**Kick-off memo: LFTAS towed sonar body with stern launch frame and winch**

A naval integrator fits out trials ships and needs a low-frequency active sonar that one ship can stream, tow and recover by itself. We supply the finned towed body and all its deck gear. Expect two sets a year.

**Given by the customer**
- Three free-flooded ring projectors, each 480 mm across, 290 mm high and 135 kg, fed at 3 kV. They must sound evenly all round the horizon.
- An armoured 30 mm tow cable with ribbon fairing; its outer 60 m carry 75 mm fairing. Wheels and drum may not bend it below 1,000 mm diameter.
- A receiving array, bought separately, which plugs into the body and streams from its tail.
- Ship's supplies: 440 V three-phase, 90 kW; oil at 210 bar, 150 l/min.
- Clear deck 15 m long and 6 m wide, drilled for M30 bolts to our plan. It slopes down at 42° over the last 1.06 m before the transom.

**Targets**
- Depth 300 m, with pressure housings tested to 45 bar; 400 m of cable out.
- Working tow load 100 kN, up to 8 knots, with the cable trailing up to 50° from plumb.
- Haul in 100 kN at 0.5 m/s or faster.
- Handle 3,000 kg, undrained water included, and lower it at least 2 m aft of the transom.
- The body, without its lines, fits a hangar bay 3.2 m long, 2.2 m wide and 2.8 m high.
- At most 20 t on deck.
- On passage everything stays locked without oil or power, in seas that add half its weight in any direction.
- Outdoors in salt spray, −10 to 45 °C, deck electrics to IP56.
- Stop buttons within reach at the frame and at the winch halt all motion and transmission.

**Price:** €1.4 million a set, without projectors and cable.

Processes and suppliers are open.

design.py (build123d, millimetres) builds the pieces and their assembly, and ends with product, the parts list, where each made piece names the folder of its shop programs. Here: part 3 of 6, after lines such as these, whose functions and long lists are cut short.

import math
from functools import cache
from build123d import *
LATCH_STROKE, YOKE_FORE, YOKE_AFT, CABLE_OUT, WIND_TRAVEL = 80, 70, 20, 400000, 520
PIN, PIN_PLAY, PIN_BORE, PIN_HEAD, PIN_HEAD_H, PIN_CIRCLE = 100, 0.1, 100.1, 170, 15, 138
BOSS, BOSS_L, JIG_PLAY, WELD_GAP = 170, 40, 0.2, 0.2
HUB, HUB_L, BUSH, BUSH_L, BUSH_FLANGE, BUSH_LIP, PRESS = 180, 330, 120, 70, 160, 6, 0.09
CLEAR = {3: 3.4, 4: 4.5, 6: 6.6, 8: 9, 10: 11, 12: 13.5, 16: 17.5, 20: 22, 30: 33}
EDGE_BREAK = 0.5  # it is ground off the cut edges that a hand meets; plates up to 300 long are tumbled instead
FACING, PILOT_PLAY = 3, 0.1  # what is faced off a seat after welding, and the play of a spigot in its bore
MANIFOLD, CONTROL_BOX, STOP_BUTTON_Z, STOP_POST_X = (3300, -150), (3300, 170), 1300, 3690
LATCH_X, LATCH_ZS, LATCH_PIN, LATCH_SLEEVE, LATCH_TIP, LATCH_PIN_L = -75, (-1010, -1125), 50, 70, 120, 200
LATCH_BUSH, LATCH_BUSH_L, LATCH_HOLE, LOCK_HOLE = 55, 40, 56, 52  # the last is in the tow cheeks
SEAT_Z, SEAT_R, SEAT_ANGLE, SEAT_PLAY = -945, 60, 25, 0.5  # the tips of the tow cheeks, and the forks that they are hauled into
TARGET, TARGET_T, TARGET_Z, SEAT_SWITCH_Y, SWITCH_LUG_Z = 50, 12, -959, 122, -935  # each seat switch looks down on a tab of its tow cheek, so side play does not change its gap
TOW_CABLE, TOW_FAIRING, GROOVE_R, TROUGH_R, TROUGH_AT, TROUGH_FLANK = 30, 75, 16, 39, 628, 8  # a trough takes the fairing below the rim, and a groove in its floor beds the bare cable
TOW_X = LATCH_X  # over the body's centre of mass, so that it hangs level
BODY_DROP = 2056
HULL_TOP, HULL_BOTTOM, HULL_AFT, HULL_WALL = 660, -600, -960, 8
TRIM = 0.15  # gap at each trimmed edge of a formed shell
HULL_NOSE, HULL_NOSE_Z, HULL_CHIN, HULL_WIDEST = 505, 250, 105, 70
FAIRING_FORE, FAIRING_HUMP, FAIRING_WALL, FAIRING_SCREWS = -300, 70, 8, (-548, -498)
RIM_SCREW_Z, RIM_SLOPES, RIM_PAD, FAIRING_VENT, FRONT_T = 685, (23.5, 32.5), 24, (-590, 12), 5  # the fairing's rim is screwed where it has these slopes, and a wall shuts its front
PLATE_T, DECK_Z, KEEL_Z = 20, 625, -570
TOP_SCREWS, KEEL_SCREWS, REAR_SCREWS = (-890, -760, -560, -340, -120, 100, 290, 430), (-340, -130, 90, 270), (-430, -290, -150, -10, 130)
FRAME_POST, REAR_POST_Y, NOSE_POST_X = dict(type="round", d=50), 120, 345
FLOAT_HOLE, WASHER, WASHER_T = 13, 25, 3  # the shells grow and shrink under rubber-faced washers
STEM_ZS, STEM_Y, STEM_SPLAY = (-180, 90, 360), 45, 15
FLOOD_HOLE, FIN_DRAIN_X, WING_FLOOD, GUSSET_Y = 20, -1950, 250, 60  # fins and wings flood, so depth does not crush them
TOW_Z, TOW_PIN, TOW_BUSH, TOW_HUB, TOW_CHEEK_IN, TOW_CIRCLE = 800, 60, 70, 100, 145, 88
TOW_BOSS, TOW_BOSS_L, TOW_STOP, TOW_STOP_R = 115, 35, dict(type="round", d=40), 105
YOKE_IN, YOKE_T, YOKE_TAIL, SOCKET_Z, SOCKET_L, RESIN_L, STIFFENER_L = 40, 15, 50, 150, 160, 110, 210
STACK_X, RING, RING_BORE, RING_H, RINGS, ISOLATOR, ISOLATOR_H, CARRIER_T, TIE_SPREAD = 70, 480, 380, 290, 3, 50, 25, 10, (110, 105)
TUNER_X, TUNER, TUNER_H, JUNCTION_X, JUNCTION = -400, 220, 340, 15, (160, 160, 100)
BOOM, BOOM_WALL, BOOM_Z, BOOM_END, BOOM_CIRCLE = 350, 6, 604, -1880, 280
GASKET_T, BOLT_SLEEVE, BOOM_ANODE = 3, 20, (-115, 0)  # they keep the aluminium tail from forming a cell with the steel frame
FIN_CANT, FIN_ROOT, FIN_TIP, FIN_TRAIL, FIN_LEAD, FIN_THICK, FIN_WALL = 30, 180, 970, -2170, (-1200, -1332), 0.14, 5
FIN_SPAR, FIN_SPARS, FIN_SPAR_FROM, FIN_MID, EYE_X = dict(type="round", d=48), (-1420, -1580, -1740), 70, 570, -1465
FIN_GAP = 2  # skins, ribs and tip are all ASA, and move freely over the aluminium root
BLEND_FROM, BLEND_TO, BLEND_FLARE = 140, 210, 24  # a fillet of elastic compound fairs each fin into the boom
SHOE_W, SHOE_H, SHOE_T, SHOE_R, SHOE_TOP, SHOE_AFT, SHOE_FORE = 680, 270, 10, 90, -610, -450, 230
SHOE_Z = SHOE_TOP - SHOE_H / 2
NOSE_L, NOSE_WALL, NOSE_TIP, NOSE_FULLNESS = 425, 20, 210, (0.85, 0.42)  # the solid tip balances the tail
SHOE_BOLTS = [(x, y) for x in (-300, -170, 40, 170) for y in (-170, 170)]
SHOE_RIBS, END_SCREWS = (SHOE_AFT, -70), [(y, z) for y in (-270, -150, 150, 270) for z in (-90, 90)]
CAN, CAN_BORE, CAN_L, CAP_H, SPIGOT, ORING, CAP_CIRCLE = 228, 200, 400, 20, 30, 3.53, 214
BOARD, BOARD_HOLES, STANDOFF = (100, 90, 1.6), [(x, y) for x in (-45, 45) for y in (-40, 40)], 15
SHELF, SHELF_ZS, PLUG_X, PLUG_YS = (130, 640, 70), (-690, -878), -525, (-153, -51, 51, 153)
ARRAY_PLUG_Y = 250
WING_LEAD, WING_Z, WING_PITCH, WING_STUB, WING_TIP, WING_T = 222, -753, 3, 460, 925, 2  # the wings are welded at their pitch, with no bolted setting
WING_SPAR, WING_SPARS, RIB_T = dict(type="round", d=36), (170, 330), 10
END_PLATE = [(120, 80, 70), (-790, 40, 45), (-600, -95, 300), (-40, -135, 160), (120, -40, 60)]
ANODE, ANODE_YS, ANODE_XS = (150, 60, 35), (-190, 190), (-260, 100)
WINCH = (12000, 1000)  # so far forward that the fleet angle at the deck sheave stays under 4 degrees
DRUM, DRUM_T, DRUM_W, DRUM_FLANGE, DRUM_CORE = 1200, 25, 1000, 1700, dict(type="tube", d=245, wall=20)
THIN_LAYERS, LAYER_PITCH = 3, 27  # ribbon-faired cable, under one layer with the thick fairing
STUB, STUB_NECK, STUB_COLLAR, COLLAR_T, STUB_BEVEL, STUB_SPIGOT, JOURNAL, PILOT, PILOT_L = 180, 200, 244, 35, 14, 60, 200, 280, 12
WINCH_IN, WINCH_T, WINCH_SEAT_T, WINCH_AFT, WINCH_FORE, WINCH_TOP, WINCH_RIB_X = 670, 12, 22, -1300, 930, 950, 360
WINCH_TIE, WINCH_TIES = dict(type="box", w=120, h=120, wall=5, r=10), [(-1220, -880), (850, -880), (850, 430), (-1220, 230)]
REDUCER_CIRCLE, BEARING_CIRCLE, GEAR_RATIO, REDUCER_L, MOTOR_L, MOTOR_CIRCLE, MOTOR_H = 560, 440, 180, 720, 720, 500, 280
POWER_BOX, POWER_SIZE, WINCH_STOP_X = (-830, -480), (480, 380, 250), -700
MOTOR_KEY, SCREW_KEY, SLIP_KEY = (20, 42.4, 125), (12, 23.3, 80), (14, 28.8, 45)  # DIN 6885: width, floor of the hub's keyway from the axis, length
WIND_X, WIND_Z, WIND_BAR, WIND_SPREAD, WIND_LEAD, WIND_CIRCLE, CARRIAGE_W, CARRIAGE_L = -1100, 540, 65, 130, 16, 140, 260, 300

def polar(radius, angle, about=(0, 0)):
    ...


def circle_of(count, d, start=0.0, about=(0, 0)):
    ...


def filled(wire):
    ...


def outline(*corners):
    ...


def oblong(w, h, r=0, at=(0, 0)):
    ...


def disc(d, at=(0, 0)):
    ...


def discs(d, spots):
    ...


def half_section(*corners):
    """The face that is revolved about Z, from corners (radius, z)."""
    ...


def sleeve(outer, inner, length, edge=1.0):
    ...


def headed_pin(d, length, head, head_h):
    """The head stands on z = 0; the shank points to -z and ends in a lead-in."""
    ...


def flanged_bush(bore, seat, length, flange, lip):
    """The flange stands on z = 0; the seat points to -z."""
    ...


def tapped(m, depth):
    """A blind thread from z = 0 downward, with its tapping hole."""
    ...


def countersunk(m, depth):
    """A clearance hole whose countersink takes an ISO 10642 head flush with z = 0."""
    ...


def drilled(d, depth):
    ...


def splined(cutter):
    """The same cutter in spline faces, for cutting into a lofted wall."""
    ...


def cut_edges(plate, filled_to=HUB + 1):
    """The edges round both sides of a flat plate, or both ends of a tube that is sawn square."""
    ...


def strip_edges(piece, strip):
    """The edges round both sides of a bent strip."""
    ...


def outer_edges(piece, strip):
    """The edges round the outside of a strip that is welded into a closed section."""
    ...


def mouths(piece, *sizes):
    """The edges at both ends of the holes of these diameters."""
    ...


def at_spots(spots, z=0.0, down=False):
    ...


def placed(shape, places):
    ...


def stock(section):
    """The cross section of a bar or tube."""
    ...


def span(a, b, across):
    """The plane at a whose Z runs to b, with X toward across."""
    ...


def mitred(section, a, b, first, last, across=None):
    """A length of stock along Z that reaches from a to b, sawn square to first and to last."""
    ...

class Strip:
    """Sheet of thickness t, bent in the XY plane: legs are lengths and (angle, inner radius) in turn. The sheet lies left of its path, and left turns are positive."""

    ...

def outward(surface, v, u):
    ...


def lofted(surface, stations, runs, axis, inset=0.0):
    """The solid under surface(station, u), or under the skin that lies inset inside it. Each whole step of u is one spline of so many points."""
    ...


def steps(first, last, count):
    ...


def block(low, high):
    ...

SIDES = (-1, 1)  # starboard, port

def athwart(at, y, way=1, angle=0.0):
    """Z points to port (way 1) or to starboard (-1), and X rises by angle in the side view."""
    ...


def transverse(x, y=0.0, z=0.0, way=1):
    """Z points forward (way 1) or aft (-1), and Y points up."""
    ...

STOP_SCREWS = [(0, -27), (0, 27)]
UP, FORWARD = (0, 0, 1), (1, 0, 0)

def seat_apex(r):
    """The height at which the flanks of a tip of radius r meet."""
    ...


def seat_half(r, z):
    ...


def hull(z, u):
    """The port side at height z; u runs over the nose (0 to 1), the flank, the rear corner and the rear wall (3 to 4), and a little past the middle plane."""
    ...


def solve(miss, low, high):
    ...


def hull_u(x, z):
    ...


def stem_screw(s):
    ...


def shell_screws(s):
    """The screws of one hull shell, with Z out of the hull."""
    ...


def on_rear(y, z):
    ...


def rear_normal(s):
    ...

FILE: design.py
def make_shell_washer():
    with BuildPart() as part:
        revolve(sleeve(WASHER, 8.4, WASHER_T, 0.3))
    return part.part


def make_fairing_washer():
    return make_shell_washer()


def crown(x):
    return BOOM_Z + BOOM / 2 + 2 + FAIRING_HUMP * math.sin(math.pi * (max(x - HULL_AFT, 0) / 760) ** 1.25) ** 2


@cache
def rim_half(x):
    return hull(HULL_TOP, hull_u(x, HULL_TOP)).Y


def fairing(x, u):
    """An arch about the boom's axis that meets the hull's rim; u runs from port to starboard."""
    high, turn = crown(x) - BOOM_Z, math.radians(8 + 164 * u)
    return Vector(x, rim_half(x) / math.sqrt(1 - ((HULL_TOP - BOOM_Z) / high) ** 2) * math.cos(turn), BOOM_Z + high * math.sin(turn))


def fairing_form(inset):
    return lofted(fairing, steps(HULL_AFT - 30, FAIRING_FORE + 30, 19), (25,), FORWARD, inset)


FAIRING_SEAT = min(crown(x) for x in FAIRING_SCREWS)
FAIRING_HOLES = at_spots([(x, 0) for x in FAIRING_SCREWS], FAIRING_SEAT)
VENT_AT = Pos(FAIRING_VENT[0], 0, crown(FAIRING_VENT[0]))


def on_fairing(x):
    """The point and the normal of the port rim, at the height of its screws."""
    u = solve(lambda u: fairing(x, u).Z - RIM_SCREW_Z, 0, 0.5)
    return fairing(x, u), outward(fairing, x, u)


@cache
def rim_lugs(slope):
    """The four places where the rim has this slope: X points out of the fairing, and Y up."""
    miss = lambda x: on_fairing(x)[1].Z - math.sin(math.radians(slope))
    spots = [on_fairing(solve(miss, FAIRING_SCREWS[0], end)) for end in (FAIRING_FORE, TOP_SCREWS[0])]
    return [Plane((at.X, s * at.Y, at.Z), x_dir=(way.X, s * way.Y, 0), z_dir=(s * way.Y, -way.X, 0)).location for at, way in spots for s in SIDES]


rim_screw = lambda slope: Rot(0, 0, slope) * Rot(0, 90, 0)
rim_screws = lambda: [lug * rim_screw(slope) for slope in RIM_SLOPES for lug in rim_lugs(slope)]


def make_top_fairing():
    with BuildPart() as part:
        add((fairing_form(0) - fairing_form(FAIRING_WALL)) & block((HULL_AFT + TRIM, -400, HULL_TOP + TRIM), (FAIRING_FORE, 400, 1000)))
        add(placed(splined(countersunk(8, FAIRING_WALL + 3)), FAIRING_HOLES), mode=Mode.SUBTRACT)
        add([*placed(splined(drilled(FLOAT_HOLE, FAIRING_WALL + 3)), rim_screws()), VENT_AT * splined(drilled(FAIRING_VENT[1], FAIRING_WALL + 4))], mode=Mode.SUBTRACT)
    return part.part


def rim_lug(slope):
    """It stands on the top deck, behind a screw of the fairing's rim."""
    low, high = (polar(s * RIM_PAD / 2, slope + 90, polar(-FAIRING_WALL - 0.6, slope)) for s in SIDES)
    foot = DECK_Z + PLATE_T - RIM_SCREW_Z
    with BuildPart() as part:
        extrude(outline((low[0], foot), low, high, (-45, -10, 10), (-45, foot)), PLATE_T)
        add(Pos(0, 0, PLATE_T / 2) * rim_screw(slope) * tapped(8, 28), mode=Mode.SUBTRACT)
    return part.part


def make_middle_rim_lug():
    return rim_lug(RIM_SLOPES[0])


def make_end_rim_lug():
    return rim_lug(RIM_SLOPES[1])


def make_fairing_front():  # X points up, and two slots straddle the tow cheeks
    foot, rim = DECK_Z + PLATE_T, solve(lambda u: fairing(FAIRING_FORE, u).Z - HULL_TOP - 1, 0, 0.5)
    arch = mirrored_arcs([(p.Z, p.Y) for p in (fairing(FAIRING_FORE, u) for u in steps(0.49, rim, 9))])
    with BuildPart() as part:
        extrude([arch, oblong(40, 2 * (rim_half(FAIRING_FORE) - 2 * HULL_WALL), at=(foot + 20, 0))], FRONT_T)
        extrude([oblong(170, PLATE_T + WELD_GAP, at=(foot, s * (TOW_CHEEK_IN + PLATE_T / 2))) for s in SIDES], FRONT_T, mode=Mode.SUBTRACT)
        chamfer(cut_edges(part), EDGE_BREAK)
    return part.part


FAIRING_POST_H = round(FAIRING_SEAT - FAIRING_WALL - 1 - DECK_Z - PLATE_T, 1)


def make_fairing_post():
    with BuildPart() as part:
        revolve(half_section((0, 0), (15, 0), (15, FAIRING_POST_H - 5), (10, FAIRING_POST_H), (0, FAIRING_POST_H)))
        add(Pos(0, 0, FAIRING_POST_H) * tapped(8, 20), mode=Mode.SUBTRACT)
    return part.part


# ---- Towed body: load frame and projector stack
def mirrored_arcs(points):
    """The face between a chain of arcs through an odd number of points and its mirror image in X."""
    other = [(x, -y) for x, y in points[::-1]]
    arcs = [Edge.make_three_point_arc(*run[k:k + 3]) for run in (points, other) for k in range(0, len(points) - 2, 2)]
    return filled(Wire([*arcs, Edge.make_line(points[-1], other[0]), Edge.make_line(other[-1], points[0])]))


def hull_plan(z, inset, aft=None):
    us = steps(0.09, 1, 11) + (steps(1, hull_u(aft, z), 7)[1:] if aft else steps(1, 2, 5)[1:] + steps(2, 3, 5)[1:])
    zs = [z + PLATE_T * (u < 1 and z > HULL_NOSE_Z) for u in us]
    ways = [outward(hull, z, u) for z, u in zip(zs, us)]
    points = [hull(z, u) - Vector(way.X, way.Y) * (inset / (way.X**2 + way.Y**2)) for z, u, way in zip(zs, us, ways)]
    return mirrored_arcs([(p.X, p.Y) for p in points])


def edge_threads(z):
    """The shell screws' threads in the plate whose underside is at z."""
    return [Pos(0, 0, -z) * place * tapped(8, 28) for s in SIDES for place in shell_screws(s) if abs(place.position.Z - z - PLATE_T / 2) < 1]


TIE_RODS = [(STACK_X + i * TIE_SPREAD[0], j * TIE_SPREAD[1]) for i in SIDES for j in SIDES]
ISOLATORS = circle_of(4, (RING + RING_BORE) / 2, 45, (STACK_X, 0))
UNIT_SCREWS = [(x, y) for x in (-55, 55) for y in (-55, 55)]
LEAD_GLANDS = [(-35 + 12 * i, -55 + 12 * j) for i, j in ((-1, -1), (-1, 1), (1, 1), (1, -1))]
BULKHEAD_T, HYDROPHONE_X = 15, 410
STACK_FOOT = KEEL_Z + PLATE_T


def make_keel_plate():
    with BuildPart() as part:
        extrude(hull_plan(KEEL_Z, HULL_WALL + 0.3) - disc(200, (STACK_X, 0)) - disc(150, (-230, 0)) - discs(CLEAR[20], SHOE_BOLTS) - discs(20, TIE_RODS), PLATE_T)
        add(edge_threads(KEEL_Z), mode=Mode.SUBTRACT)
    return part.part


def make_ballast_plate():
    with BuildPart() as part:
        extrude(hull_plan(HULL_BOTTOM, HULL_WALL + 2) - disc(100, (STACK_X, 0)) - discs(CLEAR[20], SHOE_BOLTS), PLATE_T)
    return part.part


def make_top_deck():
    plan = hull_plan(DECK_Z, HULL_WALL + 0.8, HULL_AFT - 30) & oblong(3000, 1000, at=(HULL_AFT + BULKHEAD_T + 1500, 0))
    windows = [oblong(230, 110, 30, (-720, 0)), disc(60, (JUNCTION_X, 0)), *(oblong(330, 60, 25, (-330, s * 215)) for s in SIDES), *discs(70, [(290, s * 160) for s in SIDES])]
    with BuildPart() as part:
        extrude(plan - windows - discs(CLEAR[20], TIE_RODS), PLATE_T)
        extrude(discs(CLEAR[12], [(at + x, y) for at in (JUNCTION_X, TUNER_X) for x, y in UNIT_SCREWS]), PLATE_T, mode=Mode.SUBTRACT)
        extrude(disc(12, (HYDROPHONE_X, 0)), PLATE_T, mode=Mode.SUBTRACT)
        add(edge_threads(DECK_Z), mode=Mode.SUBTRACT)
        chamfer(cut_edges(part), EDGE_BREAK)
    return part.part


def rear_post_ends(s):
    inward = rear_normal(s) * -(HULL_WALL + 0.5 + FRAME_POST["d"] / 2)
    return [on_rear(s * REAR_POST_Y, z - inward.Z) + inward for z in (STACK_FOOT, DECK_Z)]


def rear_post(s):
    frame = span(*rear_post_ends(s), UP).location.inverse()
    with BuildPart() as part:
        add(mitred(FRAME_POST, *rear_post_ends(s), UP, UP))
        add([frame * place * tapped(8, 28) for place in shell_screws(s)[-len(REAR_SCREWS):]], mode=Mode.SUBTRACT)
    return part.part


def make_starboard_rear_post():
    return rear_post(-1)


def make_port_rear_post():
    return rear_post(1)


def make_nose_post():
    with BuildPart() as part:
        extrude(stock(FRAME_POST), DECK_Z - STACK_FOOT)
    return part.part


def make_stem_lug():
    """It straddles the nose post, and holds both shells shut at the stem."""
    pad = [polar(along, STEM_SPLAY + 90, polar(-HULL_WALL - 1, STEM_SPLAY, (0, STEM_Y))) for along in (-18, 18)]
    slot = (FRAME_POST["d"] + WELD_GAP) / 2
    side = [*pad, (-152, slot + 15, 5), (-152, slot), (-90, slot, 10)]
    with BuildPart() as part:
        extrude(outline(*side, *[(c[0], -c[1], *c[2:]) for c in side[::-1]]), PLATE_T)
        add([Pos(0, 0, PLATE_T / 2) * stem_screw(s) * tapped(8, 28) for s in SIDES], mode=Mode.SUBTRACT)
    return part.part


def make_tail_bulkhead():
    with BuildPart() as part:
        extrude(disc(BOOM_CIRCLE + 44) - discs(BOLT_SLEEVE, circle_of(8, BOOM_CIRCLE)) - disc(90, (0, -55)), BULKHEAD_T)
    return part.part


def make_tail_gusset():
    aft = HULL_AFT + BULKHEAD_T
    with BuildPart() as part:
        extrude(outline((aft, 0), (aft, -150), (aft + 300, -15), (aft + 300, 0)), RIB_T)
    return part.part


def make_tow_cheek():
    rise = BODY_DROP - TOW_Z
    foot = DECK_Z + PLATE_T - TOW_Z
    flank = lambda s, z: (s * seat_half(SEAT_R, z - rise), z, 60)
    corners = [(-700, foot), (300, foot), (300, foot + 40), flank(1, foot + 40), (0, seat_apex(SEAT_R) + rise, SEAT_R), flank(-1, foot + 60), (-700, foot + 40)]
    with BuildPart() as part:
        extrude(outline(*corners) - disc(TOW_BOSS + WELD_GAP) - discs(LOCK_HOLE, [(0, z + rise) for z in LATCH_ZS]), PLATE_T)
        chamfer(cut_edges(part), EDGE_BREAK)
    return part.part


def make_seat_target():
    with BuildPart() as part:
        extrude(oblong(TARGET, TARGET, 3), TARGET_T)
    return part.part


def make_ring_carrier():
    with BuildPart() as part:
        extrude(disc(RING + 10) - disc(220) - discs(CLEAR[20], [(x - STACK_X, y) for x, y in TIE_RODS]) - discs(90, [polar(177, angle) for angle in (-20, 20, 90, 160, 200, 270)]), CARRIER_T)
    return part.part


def make_ring_projector():
    with BuildPart() as part:
        revolve(sleeve(RING, RING_BORE, RING_H, 5))
    return part.part


def make_ring_isolator():
    with BuildPart() as part:
        extrude(disc(ISOLATOR), ISOLATOR_H)
    return part.part


TIE_ROD_L = 1250


def make_tie_rod():
    with BuildPart() as part:
        extrude(disc(20), -TIE_ROD_L)
    return part.part


def make_lock_nut():
    with BuildPart() as part:
        extrude(outline(*circle_of(6, 34.6)) - disc(20), 18)
        revolve(half_section((10, 18), (14.1, 18), (12, 24), (10, 24)))
    return part.part


# The two units hang from z = 0.
def make_tuning_unit():
    with BuildPart() as part:
        revolve(half_section((0, 0), (TUNER / 2 + 10, 0), (TUNER / 2 + 10, -25), (TUNER / 2, -25), (TUNER / 2, 20 - TUNER_H), (TUNER / 2 - 20, -TUNER_H), (0, -TUNER_H)))
        extrude([Pos(0, 0, -TUNER_H) * gland for gland in discs(28, circle_of(4, 110))], -25)
        extrude(discs(12, UNIT_SCREWS), -20, mode=Mode.SUBTRACT)
    return part.part


def make_junction_box():
    with BuildPart() as part:
        extrude(oblong(*JUNCTION[:2], 20), -JUNCTION[2])
        extrude([Plane.YZ.offset(-JUNCTION[0] / 2) * gland for gland in [*discs(28, [(50, -55), (10, -80)]), *discs(20, LEAD_GLANDS)]], -20)
        extrude(discs(12, UNIT_SCREWS), -20, mode=Mode.SUBTRACT)
    return part.part


def make_hydrophone():  # it listens to the rings through the water in the flooded hull
    with BuildPart() as part:
        revolve(half_section((0, 16), (6, 16), (6, 0), (16, 0), (16, -115, 15), (0, -115)))
    return part.part


# ---- Towed body: tow pivot
TOW_FORK = TOW_CHEEK_IN + PLATE_T - TOW_BOSS_L
TOW_HUB_L, TOW_LIP = 2 * (TOW_FORK - 5), 4
TOW_SCREWS = circle_of(4, TOW_CIRCLE, 45)
STOP_OFFSET = math.degrees(math.asin((YOKE_TAIL + TOW_STOP["d"]) / 2 / TOW_STOP_R))
TOW_STOPS = [polar(TOW_STOP_R, -90 + turn, (TOW_X, TOW_Z)) for turn in (-YOKE_FORE - STOP_OFFSET, YOKE_AFT + STOP_OFFSET)]


def make_tow_boss():
    with BuildPart() as part:
        revolve(sleeve(TOW_BOSS, TOW_PIN + JIG_PLAY, TOW_BOSS_L))
        extrude(discs(10, TOW_SCREWS), TOW_BOSS_L, mode=Mode.SUBTRACT)
    return part.part


def make_tow_pin():
    with BuildPart() as part:
        revolve(headed_pin(TOW_PIN, 2 * (TOW_FORK + TOW_BOSS_L), TOW_BOSS, 10))
        extrude(discs(CLEAR[10], TOW_SCREWS), 10, mode=Mode.SUBTRACT)
    return part.part


def make_tow_bush():
    with BuildPart() as part:
        revolve(flanged_bush(TOW_PIN + 0.3, TOW_BUSH, 45, TOW_HUB - 5, TOW_LIP))
    return part.part


def make_tow_stop():
    with BuildPart() as part:
        extrude(stock(TOW_STOP), 2 * TOW_CHEEK_IN)
    return part.part


def make_yoke_hub():
    with BuildPart() as part:
        revolve(sleeve(TOW_HUB, TOW_BUSH, TOW_HUB_L))
    return part.part


def make_yoke_plate():
    top = SOCKET_Z + SOCKET_L - 50
    with BuildPart() as part:
        extrude([disc(150), oblong(YOKE_TAIL, 135, 10, (0, -65)), outline((-55, 0), (55, 0), (25, top, 10), (-25, top, 10))], YOKE_T)
        extrude(disc(TOW_HUB + WELD_GAP), YOKE_T, mode=Mode.SUBTRACT)
        chamfer(cut_edges(part), EDGE_BREAK)
    return part.part


def make_armour_socket():
    neck = SOCKET_L - 40
    with BuildPart() as part:
        revolve(half_section((31, 0), (YOKE_IN, 0), (YOKE_IN, neck), (27, neck), (27, SOCKET_L - 1), (26, SOCKET_L), (17, SOCKET_L), (17, RESIN_L)))
    return part.part


def make_socket_resin():
    with BuildPart() as part:
        revolve(half_section((0, 0), (31, 0), (17, RESIN_L), (0, RESIN_L)))
    return part.part


def make_bend_stiffener():
    with BuildPart() as part:
        revolve(half_section((27.1, 0), (YOKE_IN, 0), (YOKE_IN, 50), (19, STIFFENER_L), (TOW_CABLE / 2 + 0.5, STIFFENER_L), (TOW_CABLE / 2 + 0.5, 40), (27.1, 40)))
    return part.part


# ---- Towed body: tail. A fin's X is the body's, and its Y runs out from the boom's axis.
BOOM_L = HULL_AFT - GASKET_T - BOOM_END
FINS = [Pos(0, 0, BOOM_Z) * Rot(90 - s * FIN_CANT, 0, 0) for s in SIDES]
BOOM_AT = transverse(BOOM_END, 0, BOOM_Z)
spanwise = lambda r, x=0: Pos(x, r, 0) * Rot(-90, 0, 0)


def fin(r, u):
    """One side of a NACA 00xx section, from the trailing edge to the nose; it starts and ends 6 beyond the parting."""
    lead = FIN_LEAD[0] + (FIN_LEAD[1] - FIN_LEAD[0]) * (r - FIN_ROOT) / (FIN_TIP - FIN_ROOT)
    chord, w = lead - FIN_TRAIL + 60, 1 - u
    return Vector(lead - chord * w**2, r, 5 * FIN_THICK * chord * (0.2969 * w - 0.126 * w**2 - 0.3516 * w**4 + 0.2843 * w**6 - 0.1036 * w**8) - 6)


@cache
def fin_form(inset):
    return lofted(fin, steps(FIN_ROOT - 30, FIN_TIP + 30, 4), (33,), (0, 1, 0), inset)


def fin_plan(r, inset=0.0):
    spot = lambda u: fin(r, u) - outward(fin, r, u) * inset
    ends = [solve(lambda u: spot(u).Z - edge, end, 0.5) for end, edge in ((0, 4 + inset / 2), (1, 3))]
    return mirrored_arcs([(p.X, p.Z) for p in map(spot, steps(*ends, 21))])


def make_fin_skin_a():
    with BuildPart() as part:
        add((fin_form(0) - fin_form(FIN_WALL)) & block((FIN_TRAIL, FIN_ROOT + FIN_GAP, TRIM), (0, FIN_TIP - TRIM, 200)))
    return part.part


def make_fin_skin_b():
    with BuildPart() as part:
        add(make_fin_skin_a().mirror(Plane.XY))
    return part.part


SPAR_ENDS = [(x, 0) for x in FIN_SPARS]
SADDLE_AXIS = PLATE_T - FIN_ROOT


def make_fin_root():
    with BuildPart() as part:
        extrude(fin_plan(FIN_ROOT) - discs(FIN_SPAR["d"] + 2 * WELD_GAP, SPAR_ENDS) - disc(FLOOD_HOLE, (FIN_DRAIN_X, 0)), PLATE_T)
        chamfer(part.faces().sort_by(Axis.Z)[-1].outer_wire().edges(), EDGE_BREAK)
        extrude(Plane.YZ * disc(BOOM, (0, SADDLE_AXIS)), 2 * FIN_TRAIL, mode=Mode.SUBTRACT)
        chamfer(part.faces().filter_by(GeomType.CYLINDER).sort_by(SortBy.AREA)[-1].outer_wire().edges(), EDGE_BREAK)
    return part.part


def fin_rib(r):
    with BuildPart() as part:
        extrude(fin_plan(r + RIB_T, FIN_WALL + 0.2) - discs(FIN_SPAR["d"] + 1, SPAR_ENDS) - disc(FLOOD_HOLE, (FIN_DRAIN_X, 0)), RIB_T)
    return part.part


def make_fin_root_rib():
    return fin_rib(FIN_ROOT + FIN_GAP)


def make_fin_rib():
    return fin_rib(FIN_MID)

def make_fin_tip():
    with BuildPart() as part:
        extrude(fin_plan(FIN_TIP) - disc(FLOOD_HOLE / 2, (FIN_DRAIN_X, 0)), RIB_T)
        add(placed(countersunk(8, RIB_T), at_spots(SPAR_ENDS, RIB_T)), mode=Mode.SUBTRACT)
    return part.part


def make_fin_blend():
    """Its rows widen from the fin's section toward the boom, and stop at the boom's end."""
    us = steps(solve(lambda u: fin(FIN_ROOT, u).X - BOOM_END + 40, 0, 0.5), solve(lambda u: fin(FIN_ROOT, u).Z - 3, 1, 0.5), 12)
    with BuildPart() as part:
        rows = []
        for r in steps(BLEND_FROM, BLEND_TO, 4):
            flare = 1.5 + BLEND_FLARE * ((BLEND_TO - r) / (BLEND_TO - BLEND_FROM)) ** 2
            side = [fin(FIN_ROOT, u) + outward(fin, FIN_ROOT, u) * flare for u in us]
            spots = [(p.X, r, p.Z) for p in side] + [(p.X, r, -p.Z) for p in side[::-1]]
            rows.append(Wire([Edge.make_spline(spots), Edge.make_line(spots[-1], spots[0])]))
        add(Solid.make_loft(rows) & block((BOOM_END, 0, -200), (0, FIN_ROOT + 100, 200)))
        extrude(Plane.YZ * disc(BOOM), 2 * FIN_TRAIL, mode=Mode.SUBTRACT)
        extrude(spanwise(0) * fin_plan(FIN_ROOT), FIN_TIP, mode=Mode.SUBTRACT)
    return part.part


def make_fin_spar():  # it is welded to its frame, to the boom's wall and to the fin's root
    with BuildPart() as part:
        extrude(stock(FIN_SPAR), FIN_TIP - FIN_SPAR_FROM)
        add(Pos(0, 0, FIN_TIP - FIN_SPAR_FROM) * tapped(8, 20), mode=Mode.SUBTRACT)
    return part.part


BOOM_TUBE = dict(type="tube", d=BOOM, wall=BOOM_WALL)
BOOM_BORE = BOOM - 2 * BOOM_WALL - WELD_GAP


def make_boom():
    with BuildPart() as part:
        extrude(stock(BOOM_TUBE), BOOM_L)
        chamfer(cut_edges(part), EDGE_BREAK)
        add([BOOM_AT.inverse() * place * spanwise(BOOM / 2, x) * drilled(FIN_SPAR["d"] + WELD_GAP, 15) for place in FINS for x in FIN_SPARS], mode=Mode.SUBTRACT)
    return part.part


def make_boom_flange():
    with BuildPart() as part:
        extrude(disc(BOOM_BORE) - disc(BOOM_CIRCLE - 60) - discs(16, circle_of(8, BOOM_CIRCLE)), PLATE_T)
    return part.part


def make_boom_gasket():
    with BuildPart() as part:
        extrude(disc(BOOM) - disc(BOOM_CIRCLE - 80) - discs(CLEAR[16], circle_of(8, BOOM_CIRCLE)), GASKET_T)
    return part.part


def make_bolt_sleeve():
    r = (BOLT_SLEEVE - 0.4) / 2
    with BuildPart() as part:
        revolve(half_section((8.2, 0.5 - BULKHEAD_T), (r, 0.5 - BULKHEAD_T), (r, 0), (15, 0), (15, GASKET_T), (8.2, GASKET_T)))
    return part.part


def make_boom_frame():
    with BuildPart() as part:
        extrude(disc(BOOM_BORE) - disc(150, (0, -60)) - disc(10, BOOM_ANODE), RIB_T)
    return part.part


def make_tail_eye():
    with BuildPart() as part:
        extrude(outline((-45, 0), (0, -120, 26), (45, 0)) - disc(26, (0, -42)), 12)
    return part.part


# ---- Towed body: shoe, canister and wings
SHOE_L = SHOE_FORE - SHOE_AFT
DRAIN_HOLE = 40  # in the sole and the guard shelf
SHOE_AT = transverse((SHOE_AFT + SHOE_FORE) / 2, 0, SHOE_Z)
SHOE_BEND = (90, SHOE_R - SHOE_T)
SHOE = Strip(SHOE_T, [SHOE_W / 2 - SHOE_R - 0.5, SHOE_BEND, SHOE_H - 2 * SHOE_R, SHOE_BEND, SHOE_W - 2 * SHOE_R, SHOE_BEND, SHOE_H - 2 * SHOE_R, SHOE_BEND, SHOE_W / 2 - SHOE_R - 0.5], (0.5, -SHOE_H / 2))
SPAR_AT = [polar(-back, -WING_PITCH, (WING_LEAD, WING_Z)) for back in WING_SPARS]
ANODES = [(x, y) for x in ANODE_XS for y in ANODE_YS]
CAP_SCREWS, PENETRATORS, TRAY_SCREWS = circle_of(8, CAP_CIRCLE, 22.5), [(-55, -5), (-22, -32), (22, -32), (55, -5)], [(-30, -72), (30, -72)]
CAN_AT = transverse(SHOE_AFT, 0, SHOE_Z)
GROOVES, GROOVE_W, GROOVE_D = (CAP_H + 10, CAP_H + 21), 4.8, 194.3
TRAY_Z, TRAY_T, TRAY_W = -50, 3, 110
TRAY = Strip.through(TRAY_T, 4, [(0, -82), (0, TRAY_Z), (270, TRAY_Z)][::-1])
TRAY_AT = CAN_AT * Pos(0, 0, CAP_H + SPIGOT) * Rot(0, -90, 0)
TRAY_TOP = Pos(SHOE_AFT + CAP_H + SPIGOT, 0, SHOE_Z + TRAY_Z)
BOARD_X, COMPASS_X, PROBE_X = 105, 200, 250
COMPASS_SCREWS, PROBE_SCREWS, PROBE_STEM = [(0, -30), (0, 30)], [(0, -14), (0, 14)], 8


def make_shoe_shell():
    top, bottom = Pos(0, 0, SHOE_TOP), Pos(0, 0, SHOE_TOP - SHOE_H + SHOE_T)
    holes = [top * hole for hole in [*discs(CLEAR[20], SHOE_BOLTS), disc(100, (STACK_X, 0))]] + [bottom * hole for hole in [*discs(10, ANODES), *discs(DRAIN_HOLE, [(x, s * 70) for x in (-350, 160) for s in SIDES])]]
    with BuildPart() as part:
        extrude(SHOE.section(), SHOE_L / 2, both=True)
        chamfer(outer_edges(part, SHOE), EDGE_BREAK)
        extrude([SHOE_AT.inverse() * hole for hole in holes], -SHOE_T, mode=Mode.SUBTRACT)
        chamfer(mouths(part, DRAIN_HOLE), EDGE_BREAK)
        extrude([SHOE_AT.inverse() * athwart(at, 0) * disc(WING_SPAR["d"] + WELD_GAP) for at in SPAR_AT], SHOE_W, both=True, mode=Mode.SUBTRACT)
        extrude(SHOE_AT.inverse() * athwart(polar(-WING_FLOOD, -WING_PITCH, (WING_LEAD, WING_Z)), 0) * disc(FLOOD_HOLE), SHOE_W, both=True, mode=Mode.SUBTRACT)
    return part.part


def nose_rows(wall, length, fullness):
    """Sections from the rim to the tip; a lower fullness keeps the width and the height for longer."""
    for angle in steps(0, math.radians(80), 13):
        share = math.sin(angle) / math.sin(math.radians(80))
        w, h = ((size - 2 * wall) * math.cos(angle) ** power * (1 - taper * share) for size, power, taper in zip((SHOE_W, SHOE_H), fullness, (0.19, 0.1)))
        rim = (SHOE_R - wall) / (SHOE_H - 2 * wall)
        yield Pos(0, 0, length * share) * oblong(w, h, h * (rim + (0.46 - rim) * share))


def nose_hollow():
    with BuildPart() as part:
        loft(list(nose_rows(NOSE_WALL, NOSE_L - NOSE_TIP, (0.95, 0.6))))
    return part.part


def make_shoe_nose():
    """The riser stands on the solid tip."""
    with BuildPart() as part:
        loft(list(nose_rows(0, NOSE_L, NOSE_FULLNESS)))
        add(nose_hollow(), mode=Mode.SUBTRACT)
    return part.part


def make_shoe_rib():
    less = 2 * SHOE_T + WELD_GAP
    with BuildPart() as part:
        extrude(oblong(SHOE_W - less, SHOE_H - less, SHOE_R - less / 2) - disc(CAN + 0.6) - discs(110, [(-215, 0), (215, 0)]) - discs(12, END_SCREWS), PLATE_T)
    return part.part


def make_shoe_pad():
    half = (SHOE_BOLTS[2][0] - SHOE_BOLTS[0][0]) / 2
    with BuildPart() as part:
        extrude(oblong(2 * half + 60, 60, 8) - discs(20, [(-half, 0), (half, 0)]), PLATE_T)
    return part.part


def make_shoe_end():
    with BuildPart() as part:
        extrude(oblong(SHOE_W, SHOE_H, SHOE_R) - disc(150) - discs(CLEAR[12], END_SCREWS) - discs(CLEAR[6], CAP_SCREWS), SHOE_T)
        chamfer(cut_edges(part), EDGE_BREAK)
    return part.part


SHELF_X = SHOE_AFT - SHOE_T
GUARD_RISE, GUARD_YS, GUARD_T = SHELF_ZS[0] - SHELF_ZS[1], (-200, 200), 3
GUARD_SCREWS = [(y, s * GUARD_RISE / 2) for y in GUARD_YS for s in SIDES]


def shelf(holes):
    long, wide, r = SHELF
    with BuildPart() as part:
        extrude(outline((0, -wide / 2), (0, wide / 2), (-long, wide / 2, r), (-long, -wide / 2, r)) - holes, SHOE_T)
        add([transverse(-long, y, SHOE_T / 2, -1) * tapped(6, 12) for y in GUARD_YS], mode=Mode.SUBTRACT)
        chamfer(cut_edges(part) + mouths(part, DRAIN_HOLE), EDGE_BREAK)
    return part.part


def make_plug_shelf():
    return shelf([*discs(20, [(PLUG_X - SHELF_X, y) for y in (*PLUG_YS, ARRAY_PLUG_Y)]), disc(150, (60, 0))])


def make_guard_shelf():
    return shelf(discs(DRAIN_HOLE, [(PLUG_X - SHELF_X, y) for y in (-100, 100)]))


def make_guard_plate():
    with BuildPart() as part:
        extrude(oblong(SHELF[1] - 2 * SHELF[2], GUARD_RISE + 20, 5) - discs(CLEAR[6], GUARD_SCREWS), GUARD_T)
        chamfer(cut_edges(part), EDGE_BREAK)
    return part.part


def make_wet_socket():
    with BuildPart() as part:
        revolve(half_section((0, -30), (10, -30), (10, 0), (19, 0), (19, 14), (14, 14), (14, 45), (0, 45)))
    return part.part


def make_socket_boot():  # it seals the socket's back and the splice to its lead
    with BuildPart() as part:
        revolve(half_section((10, 0), (17, 0), (17, 35), (7, 50), (0, 50), (0, 24), (10, 24)))
    return part.part


def make_wet_plug():
    with BuildPart() as part:
        revolve(half_section((14, 0), (20, 0), (20, 75), (11, 105), (0, 105), (0, 27), (14, 27)))
    return part.part


def make_canister_tube():
    with BuildPart() as part:
        revolve(half_section((CAN_BORE / 2 + 1, 0), (CAN / 2, 0), (CAN / 2, CAN_L), (CAN_BORE / 2 + 1, CAN_L), (CAN_BORE / 2, CAN_L - 3), (CAN_BORE / 2, 3)))
        add(placed(tapped(6, 18), at_spots(CAP_SCREWS, CAN_L) + at_spots(CAP_SCREWS, 0, True)), mode=Mode.SUBTRACT)
    return part.part


def canister_cap():
    r, end = CAN_BORE / 2 - 0.05, CAP_H + SPIGOT
    grooves = [corner for z in GROOVES for corner in ((r, z - GROOVE_W / 2), (GROOVE_D / 2, z - GROOVE_W / 2), (GROOVE_D / 2, z + GROOVE_W / 2), (r, z + GROOVE_W / 2))]
    with BuildPart() as part:
        revolve(half_section((0, 0), (CAN / 2 - 1, 0), (CAN / 2, 1), (CAN / 2, CAP_H), (r, CAP_H), *grooves, (r, end - 2), (r - 1, end), (0, end)))
        extrude(discs(CLEAR[6], CAP_SCREWS), CAP_H, mode=Mode.SUBTRACT)
    return part.part


def make_blind_cap():
    return canister_cap()


def make_penetrator_cap():
    with BuildPart() as part:
        add(canister_cap())
        extrude(discs(16, [(0, 0), *PENETRATORS]), CAP_H + SPIGOT, mode=Mode.SUBTRACT)
        add(placed(tapped(6, 12), at_spots(TRAY_SCREWS, CAP_H + SPIGOT)), mode=Mode.SUBTRACT)
    return part.part


def make_cap_seal():
    with BuildPart() as part:
        revolve(Plane.XZ * disc(ORING, ((194 + ORING) / 2, 0)))
    return part.part


def make_penetrator():
    with BuildPart() as part:
        revolve(half_section((0, -CAP_H - SPIGOT), (8, -CAP_H - SPIGOT), (8, 0), (13, 0), (13, 16), (8, 24), (0, 24)))
    return part.part


def make_depth_sensor():
    with BuildPart() as part:
        revolve(half_section((0, -CAP_H - SPIGOT), (8, -CAP_H - SPIGOT), (8, 0), (14, 0), (14, 26), (0, 26)))
    return part.part


TRAY_TAPS = [(BOARD_X + x, y) for x, y in BOARD_HOLES] + [(COMPASS_X + x, y) for x, y in COMPASS_SCREWS] + [(PROBE_X + x, y) for x, y in PROBE_SCREWS]


def make_board_tray():
    with BuildPart() as part:
        extrude(TRAY.section(), TRAY_W / 2, both=True)
        extrude([Pos(0, TRAY_Z, 0) * (Plane.XZ * hole) for hole in [*discs(3, TRAY_TAPS), disc(PROBE_STEM + 1, (PROBE_X, 0))]], TRAY_T, mode=Mode.SUBTRACT)
        extrude([Plane.YZ * disc(CLEAR[6], (z, y)) for y, z in TRAY_SCREWS], TRAY_T, mode=Mode.SUBTRACT)
    return part.part


def make_sensor_board():
    with BuildPart() as part:
        extrude(oblong(*BOARD[:2], 3) - discs(3.2, BOARD_HOLES), BOARD[2])
    return part.part


def make_board_standoff():
    with BuildPart() as part:
        extrude(outline(*circle_of(6, 6.35)), STANDOFF)
        extrude(disc(3), -6)
        extrude(Pos(0, 0, STANDOFF) * disc(3), -9, mode=Mode.SUBTRACT)
    return part.part


def make_attitude_sensor():
    with BuildPart() as part:
        extrude(oblong(40, 72, 4) - discs(CLEAR[3], COMPASS_SCREWS), 4)
        extrude(oblong(40, 46, 4), 22)
    return part.part


def make_leak_probe():  # its stem reaches through the tray to 1 mm above the bottom of the bore
    with BuildPart() as part:
        extrude(oblong(16, 40, 3) - discs(CLEAR[3], PROBE_SCREWS), 4)
        extrude(disc(PROBE_STEM), 1 - CAN_BORE / 2 - TRAY_Z)
    return part.part


def make_anode():
    long, wide, high = ANODE
    with BuildPart() as part:
        extrude(oblong(long, wide, 25) - disc(CLEAR[10]), high)
        extrude(Pos(0, 0, high) * disc(32), -15, mode=Mode.SUBTRACT)
    return part.part


def wing_section():
    """A nose, two long arcs and two flats, with the nose at the origin."""
    nose, long, land, fore, aft = 18, 800, 3, 13, 4.6
    sin, cos = (lambda a, f=f: f(math.radians(a)) for f in (math.sin, math.cos))
    gap = WING_T + 0.3
    flat = (nose * cos(fore) + land * sin(fore) + long * (cos(aft) - cos(fore)) - gap) / sin(aft)
    chord = nose * (1 - sin(fore)) + land * cos(fore) + long * (sin(fore) + sin(aft)) + flat * cos(aft)
    side = (fore + aft, long - WING_T)
    return Strip(WING_T, [flat, side, land, (180 - 2 * fore, nose - WING_T), land, side, flat], (-chord, -gap), -aft)


WING = wing_section()
WING_AT = dict(at=(WING_LEAD, WING_Z), angle=-WING_PITCH)
SPAR_FROM = SHOE_W / 2 - SHOE_T
SPAR_L = WING_TIP - 1 - SPAR_FROM


def make_wing_skin():
    with BuildPart() as part:
        extrude(WING.section(), (WING_TIP - WING_STUB) / 2, both=True)
        chamfer(outer_edges(part, WING), EDGE_BREAK)
    return part.part


def make_stub_skin():
    with BuildPart() as part:
        extrude(WING.section(), (WING_STUB - SHOE_W / 2) / 2, both=True)
        chamfer(outer_edges(part, WING), EDGE_BREAK)
    return part.part


def make_wing_rib():
    with BuildPart() as part:
        extrude((WING.inside(WING_T + 0.1) & oblong(1200, 200)) - discs(WING_SPAR["d"] + WELD_GAP, [(-back, 0) for back in WING_SPARS]) - disc(FLOOD_HOLE, (-WING_FLOOD, 0)), RIB_T)
    return part.part


def make_wing_spar():
    with BuildPart() as part:
        extrude(stock(WING_SPAR), SPAR_L)
        add(Pos(0, 0, SPAR_L) * tapped(12, 28), mode=Mode.SUBTRACT)
    return part.part


def end_plate(s):
    with BuildPart() as part:
        extrude(outline(*[(-s * x, y, r) for x, y, r in END_PLATE]), RIB_T)
        add(placed(countersunk(12, RIB_T), at_spots([(s * back, 0) for back in WING_SPARS], RIB_T)), mode=Mode.SUBTRACT)
        chamfer(cut_edges(part), EDGE_BREAK)
    return part.part


def make_starboard_end_plate():
    return end_plate(-1)


def make_port_end_plate():
    return end_plate(1)


# ---- Winch and level wind
WINCH_OUT, WINCH_FOOT = WINCH_IN + WINCH_T, PLATE_T - WINCH[1]
WINCH_SEAT = WINCH_OUT + WINCH_SEAT_T
REDUCER_BOLTS, BEARING_BOLTS = circle_of(30, REDUCER_CIRCLE), [polar(BEARING_CIRCLE / 2, a + b) for a in (0, 180) for b in (-30, 0, 30)]
WIND = (WIND_X, WIND_Z)
WIND_BARS = [(WIND_X, WIND_Z + s * WIND_SPREAD) for s in SIDES]
WIND_BOLTS = circle_of(4, WIND_CIRCLE, 45)
TIE_BOLTS = [(i * 32, j * 32) for i in SIDES for j in SIDES]
POWER_SCREWS = [(i * (POWER_SIZE[0] / 2 + 15), j * (POWER_SIZE[1] / 2 - 30)) for i in SIDES for j in SIDES]
WINCH_STOP = (WINCH_STOP_X, STOP_BUTTON_Z - WINCH[1])
DRUM_OUT = DRUM_W / 2 + PLATE_T
STUB_FROM, STUB_END, STUB_HOLE = DRUM_OUT - STUB_SPIGOT, WINCH_SEAT + JOURNAL, PILOT + 10
COIL = DRUM + 2 * (THIN_LAYERS * LAYER_PITCH + TOW_FAIRING)
DEAD_END_R, DEAD_END_SLOT, DEAD_END_CLAMPS, CLAMP_H = DRUM / 2 + 18, (90, 125), (80, 65, 50), 42  # the cable leaves through a flange at a shallow angle
CLAMPS = [Rot(0, 0, angle) * Pos(DEAD_END_R, 0, 0) for angle in DEAD_END_CLAMPS]
CLAMP_BOLTS, HAND_HOLE, HAND_HOLES = [(-38, 0), (38, 0)], 310, circle_of(6, 800)
BRAKE_Y, BRAKE_BOLTS = DRUM_OUT - PLATE_T / 2, [(i * 180, j * 45) for i in SIDES for j in SIDES]
BRAKE_HALF, BRAKE_FLOAT, BRAKE_GAP, BRAKE_PIN, BRAKE_PINS = 75, 8, 2, 40, [(-100, 72), (100, 72)]  # each calliper floats on two pins, and follows the run-out of its flange
CARRIAGE_TOP = 205
FAIRLEAD_FOOT, FAIRLEAD_H, FAIRLEAD_GAP = (190, 290, 15), 530, 85
FAIRLEAD_SCREWS = [(x, y) for x in (-70, 70) for y in (-110, 110)]
MOTOR_A, MOTOR_B, MOTOR_C, MOTOR_K = 457, 368, 190, 24  # IEC 60072 frame 280S: the feet's holes across and along, the first from the shaft's shoulder, and their diameter
MOTOR_Y, MOTOR_FEET, STOOL_T, STOOL_L = WINCH_SEAT + REDUCER_L, MOTOR_C + MOTOR_B / 2, 6, 470
MOTOR_BOLTS = [(i * MOTOR_A / 2, j * MOTOR_B / 2) for i in SIDES for j in SIDES]
MOTOR_SHIM = (75, 75, 4)  # the flange is bolted up first, and each foot is then packed to its gap
STOOL_ARM, STOOL_BOLT_X, STOOL_BOLT_YS = 110, 615, (-150, 150)
STOOL_TOP = -WINCH_FOOT - MOTOR_H - MOTOR_SHIM[2] - STOOL_T
STOOL = Strip.through(STOOL_T, 2 * STOOL_T, [(-660, 0), (-565, 0), (-300, STOOL_TOP), (300, STOOL_TOP), (565, 0), (660, 0)])
# The hood and the screen shut the drum's nip and the level wind in between the cheeks.
SHEET_T, SHEET_R, SHEET_W, SHEET_FOOT, SCREEN_TOP = 2, 4, 2 * WINCH_OUT + 20, -880, 740
HOOD_LINE = [(-250, WINCH_TOP), (WINCH_FORE - 450, WINCH_TOP), (WINCH_FORE, WINCH_TOP - 450), (WINCH_FORE, SHEET_FOOT)]
WINCH_HOOD = Strip.through(SHEET_T, SHEET_R, HOOD_LINE)
SCREEN_ZS = steps(SHEET_FOOT + 60, SCREEN_TOP - 60, 3)
edge_place = lambda at, angle: Plane((*at, 0), z_dir=(*polar(1, angle), 0)).location
HOOD_SCREWS = [edge_place((x, WINCH_TOP), 90) for x in (-200, 400)] + [edge_place((WINCH_FORE, z), 0) for z in (420, -200, -820)]
SCREEN_SCREWS = [edge_place((WINCH_AFT, z), 180) for z in SCREEN_ZS]


def make_winch_cheek():
    about = lambda middles, spots: [(at[0] + x, at[1] + z) for at in middles for x, z in spots]
    corners = [(WINCH_AFT, WINCH_FOOT), (WINCH_FORE, WINCH_FOOT), (*HOOD_LINE[2], SHEET_R), (*HOOD_LINE[1], SHEET_R), (WINCH_AFT, WINCH_TOP, 60)]
    with BuildPart() as part:
        extrude(outline(*corners) - disc(STUB_HOLE) - disc(56, WIND) - discs(CLEAR[20], WIND_BARS) - discs(CLEAR[16], about(WINCH_TIES, TIE_BOLTS)), WINCH_T)
        extrude(discs(12, about([WIND], WIND_BOLTS) + about([POWER_BOX], POWER_SCREWS)) + discs(4, about([WINCH_STOP], STOP_SCREWS)), WINCH_T, mode=Mode.SUBTRACT)
        add([Pos(0, 0, WINCH_T / 2) * place * tapped(6, 12) for place in HOOD_SCREWS + SCREEN_SCREWS], mode=Mode.SUBTRACT)
        chamfer(cut_edges(part) + mouths(part, 12), EDGE_BREAK)
    return part.part


def winch_foot_plate():
    """Y points outboard from the middle of the cheek."""
    brake = BRAKE_Y - WINCH_IN - WINCH_T / 2
    ends, reach = (-1080, 720), BRAKE_HALF + BRAKE_FLOAT + 25 - brake
    plan = [oblong(WINCH_FORE - WINCH_AFT + 60, 70, 10, ((WINCH_FORE + WINCH_AFT) / 2, 0)), oblong(440, reach, 10, (0, -reach / 2)), *(oblong(200, 400, 10, (s * WINCH_RIB_X, 100)) for s in SIDES), *(oblong(120, 200, 10, (x, 0)) for x in ends)]
    bolts = [(x, s * 55) for x in ends for s in SIDES] + [(s * WINCH_RIB_X + x, y) for s in SIDES for x, y in ((-55, 250), (55, 250), (0, -55))]
    with BuildPart() as part:
        extrude(plan, PLATE_T)
        extrude(discs(CLEAR[30], bolts) + discs(20, [(x, brake + y) for x, y in BRAKE_BOLTS]), PLATE_T, mode=Mode.SUBTRACT)
    return part.part


def make_winch_foot():
    with BuildPart() as part:
        add(winch_foot_plate())
        chamfer(cut_edges(part) + mouths(part, CLEAR[30]), EDGE_BREAK)
    return part.part


def make_drive_foot():
    """The port foot has two arms for the motor's stool, so that the drive is lined up in the shop and not on the deck."""
    stool = MOTOR_Y + MOTOR_FEET - WINCH_IN - WINCH_T / 2
    reach = stool + STOOL_L / 2 + 10
    with BuildPart() as part:
        add(winch_foot_plate())
        extrude([oblong(STOOL_ARM, reach, 10, (s * STOOL_BOLT_X, reach / 2)) for s in SIDES], PLATE_T)
        extrude(discs(CLEAR[20], [(s * STOOL_BOLT_X, stool + y) for s in SIDES for y in STOOL_BOLT_YS]), PLATE_T, mode=Mode.SUBTRACT)
        chamfer(cut_edges(part) + mouths(part, CLEAR[30], CLEAR[20]), EDGE_BREAK)
    return part.part


def make_winch_rib():
    with BuildPart() as part:
        extrude(outline((0, WINCH_FOOT), (270, WINCH_FOOT), (270, WINCH_FOOT + 40), (30, 450), (0, 450)), WINCH_T)
        chamfer(cut_edges(part), EDGE_BREAK)
    return part.part


# Both seats are faced, and their pilots bored in line, once the stand is welded and its ties are bolted up.
REDUCER_SEAT, BEARING_SEAT = REDUCER_CIRCLE + 70, (BEARING_CIRCLE + 80, 340, 50)


def make_reducer_seat():
    with BuildPart() as part:
        extrude(disc(REDUCER_SEAT) - disc(PILOT) - discs(20, REDUCER_BOLTS), WINCH_SEAT_T)
        chamfer(cut_edges(part), EDGE_BREAK)
    return part.part


def make_bearing_seat():
    with BuildPart() as part:
        extrude(oblong(*BEARING_SEAT) - disc(PILOT) - discs(20, BEARING_BOLTS), WINCH_SEAT_T)
        chamfer(cut_edges(part), EDGE_BREAK)
    return part.part


def make_winch_tie():
    with BuildPart() as part:
        extrude(stock(WINCH_TIE), 2 * (WINCH_IN - PLATE_T))
        chamfer(cut_edges(part), EDGE_BREAK)
    return part.part


def make_tie_end():
    with BuildPart() as part:
        extrude(oblong(WINCH_TIE["w"], WINCH_TIE["h"], WINCH_TIE["r"]) - discs(16, TIE_BOLTS), PLATE_T)
    return part.part


def make_winch_hood():
    with BuildPart() as part:
        extrude(WINCH_HOOD.section(), SHEET_W / 2, both=True)
        extrude([Pos(0, 0, s * (WINCH_IN + WINCH_T / 2)) * place * disc(CLEAR[6]) for place in HOOD_SCREWS for s in SIDES], SHEET_T, mode=Mode.SUBTRACT)
        chamfer(strip_edges(part, WINCH_HOOD), EDGE_BREAK)
    return part.part


def make_winch_screen():
    with BuildPart() as part:
        extrude(oblong(SHEET_W, SCREEN_TOP - SHEET_FOOT, 10, (0, (SCREEN_TOP + SHEET_FOOT) / 2)) - discs(CLEAR[6], [(s * (WINCH_IN + WINCH_T / 2), z) for s in SIDES for z in SCREEN_ZS]), SHEET_T)
        chamfer(cut_edges(part), EDGE_BREAK)
    return part.part


def make_motor_stool():
    holes = [(0, [(s * STOOL_BOLT_X, y) for s in SIDES for y in STOOL_BOLT_YS]), (STOOL_TOP, MOTOR_BOLTS)]
    with BuildPart() as part:
        extrude(STOOL.section(), STOOL_L / 2, both=True)
        extrude([Plane.XZ.offset(-z) * hole for z, spots in holes for hole in discs(CLEAR[20], spots)], -STOOL_T, mode=Mode.SUBTRACT)
        chamfer(strip_edges(part, STOOL) + mouths(part, CLEAR[20]), EDGE_BREAK)
    return part.part


def make_drum_barrel():
    with BuildPart() as part:
        extrude(disc(DRUM) - disc(DRUM - 2 * DRUM_T), DRUM_W)
    return part.part


def make_drum_core():
    """It runs through both flanges, and makes one shaft of the two stubs."""
    with BuildPart() as part:
        extrude(stock(DRUM_CORE), 2 * DRUM_OUT)
        add(Pos(-DRUM_CORE["d"] / 2, 0, DRUM_OUT) * Rot(0, -90, 0) * drilled(50, DRUM_CORE["wall"] + 6), mode=Mode.SUBTRACT)
    return part.part


def make_drum_flange():
    ends = [polar(DEAD_END_R, angle) for angle in steps(*DEAD_END_SLOT, 3)]
    slot = filled(Wire([Edge.make_three_point_arc(*ends)]).offset_2d(DEAD_END_R - DRUM / 2 - 1))
    with BuildPart() as part:
        extrude(disc(DRUM_FLANGE) - disc(DRUM_CORE["d"] + 2 * WELD_GAP) - discs(HAND_HOLE, HAND_HOLES) - slot, PLATE_T)
        extrude([place * hole for place in CLAMPS for hole in discs(16, CLAMP_BOLTS)], PLATE_T, mode=Mode.SUBTRACT)
        chamfer(cut_edges(part), EDGE_BREAK)
    return part.part


STUB_SHOULDER, STUB_L = WINCH_SEAT + 1 - STUB_FROM, STUB_END - STUB_FROM


def stub_blank(stock_left):
    """The collar is bevelled for a butt weld to the core. So much stock is left on the journal and its shoulder."""
    spigot, r, collar = (DRUM_CORE["d"] - 2 * DRUM_CORE["wall"] - 2 * WELD_GAP) / 2, (STUB + PRESS / 2) / 2 + stock_left, STUB_COLLAR / 2
    shoulder, neck, end, lead = STUB_SHOULDER + stock_left, STUB_SPIGOT + COLLAR_T, STUB_L, 1 + stock_left
    with BuildPart() as part:
        revolve(half_section((24, 0), (spigot - 2, 0), (spigot, 2), (spigot, STUB_SPIGOT), (collar - STUB_BEVEL, STUB_SPIGOT), (collar, STUB_SPIGOT + STUB_BEVEL), (collar, neck), (STUB_NECK / 2, neck + 30),
                             (STUB_NECK / 2, shoulder), (r, shoulder), (r, end - 3 * lead), (r - lead, end), (25.5, end), (25, end - 1), (25, end - 55), (24, end - 55)))
    return part.part


def make_drum_stub():  # both journals are cut on one line once the drum is welded
    with BuildPart() as part:
        add(stub_blank(0))
        add(keyway(SLIP_KEY, STUB_L), mode=Mode.SUBTRACT)
    return part.part


def make_cable_clamp():
    with BuildPart() as part:
        extrude(oblong(110, 60, 8) - discs(CLEAR[16], CLAMP_BOLTS), CLAMP_H)
        extrude(Plane.XZ * oblong(TOW_CABLE, 2 * TOW_CABLE, TOW_CABLE / 2 - 1), 30, both=True, mode=Mode.SUBTRACT)
    return part.part


def make_cable_coil():
    with BuildPart() as part:
        revolve(sleeve(COIL, DRUM, DRUM_W - 2, 10))
    return part.part


def make_brake_bracket():
    inside = BRAKE_HALF + BRAKE_FLOAT
    with BuildPart() as part:
        extrude(oblong(420, 2 * (inside + PLATE_T), 10) - discs(CLEAR[20], BRAKE_BOLTS), 30)
        extrude([Plane.XZ.offset(y) * outline((-140, 30), (140, 30), (140, 110, 30), (-140, 110, 30)) for y in (inside, -inside - PLATE_T)], PLATE_T)
        extrude([Plane.XZ * pin for pin in discs(BRAKE_PIN - PIN_PLAY, BRAKE_PINS)], inside, both=True)
    return part.part


def make_drum_brake():
    """It hangs on the pins of its bracket, and straddles the rim of a drum flange."""
    rim, jaw = -WINCH_FOOT - DRUM_FLANGE / 2, -WINCH_FOOT - COIL / 2 - 15
    with BuildPart() as part:
        extrude(Plane.XZ * (outline((-145, 33), (145, 33), (145, jaw, 40), (-145, jaw, 40)) - discs(BRAKE_PIN, BRAKE_PINS)), BRAKE_HALF, both=True)
        extrude(Pos(0, 0, rim - 10) * oblong(300, PLATE_T + 2 * BRAKE_GAP), jaw, mode=Mode.SUBTRACT)
    return part.part


# The winch's units stand on z = 0.
BEARING_RING, SLIP_SCREWS = STUB + 50, circle_of(4, 265, 45)
REDUCER_AT, MOTOR_AT = athwart((0, 0), WINCH_SEAT, 1, 180), athwart((0, 0), MOTOR_Y, 1, 90)


def keyway(key, length, headroom=0.0):
    """A keyway toward +X; with headroom, the key that a bought shaft carries."""
    return block((0, -key[0] / 2, 0), (key[1] - headroom, key[0] / 2, length))


def pilot_spigot(bore):
    r = (PILOT - PILOT_PLAY) / 2
    return half_section((bore / 2, -PILOT_L), (r - 1, -PILOT_L), (r, 1 - PILOT_L), (r, 0), (bore / 2, 0))


def make_bearing_housing():
    with BuildPart() as part:
        extrude(oblong(BEARING_CIRCLE + 60, 320, 40) - discs(CLEAR[20], BEARING_BOLTS) - disc(BEARING_RING + 0.1), 30)
        revolve(half_section((BEARING_RING / 2 + 0.05, 30), (150, 30), (150, JOURNAL + 20), (30, JOURNAL + 20), (30, JOURNAL + 1.1), (BEARING_RING / 2 + 0.05, JOURNAL + 1.1)))
        revolve(pilot_spigot(BEARING_RING + 0.1))
        extrude([Pos(0, 0, JOURNAL + 20) * hole for hole in discs(12, SLIP_SCREWS)], -25, mode=Mode.SUBTRACT)
    return part.part


def make_bearing_ring():
    with BuildPart() as part:
        revolve(Pos(0, 0, 1) * sleeve(BEARING_RING, STUB, JOURNAL))
    return part.part
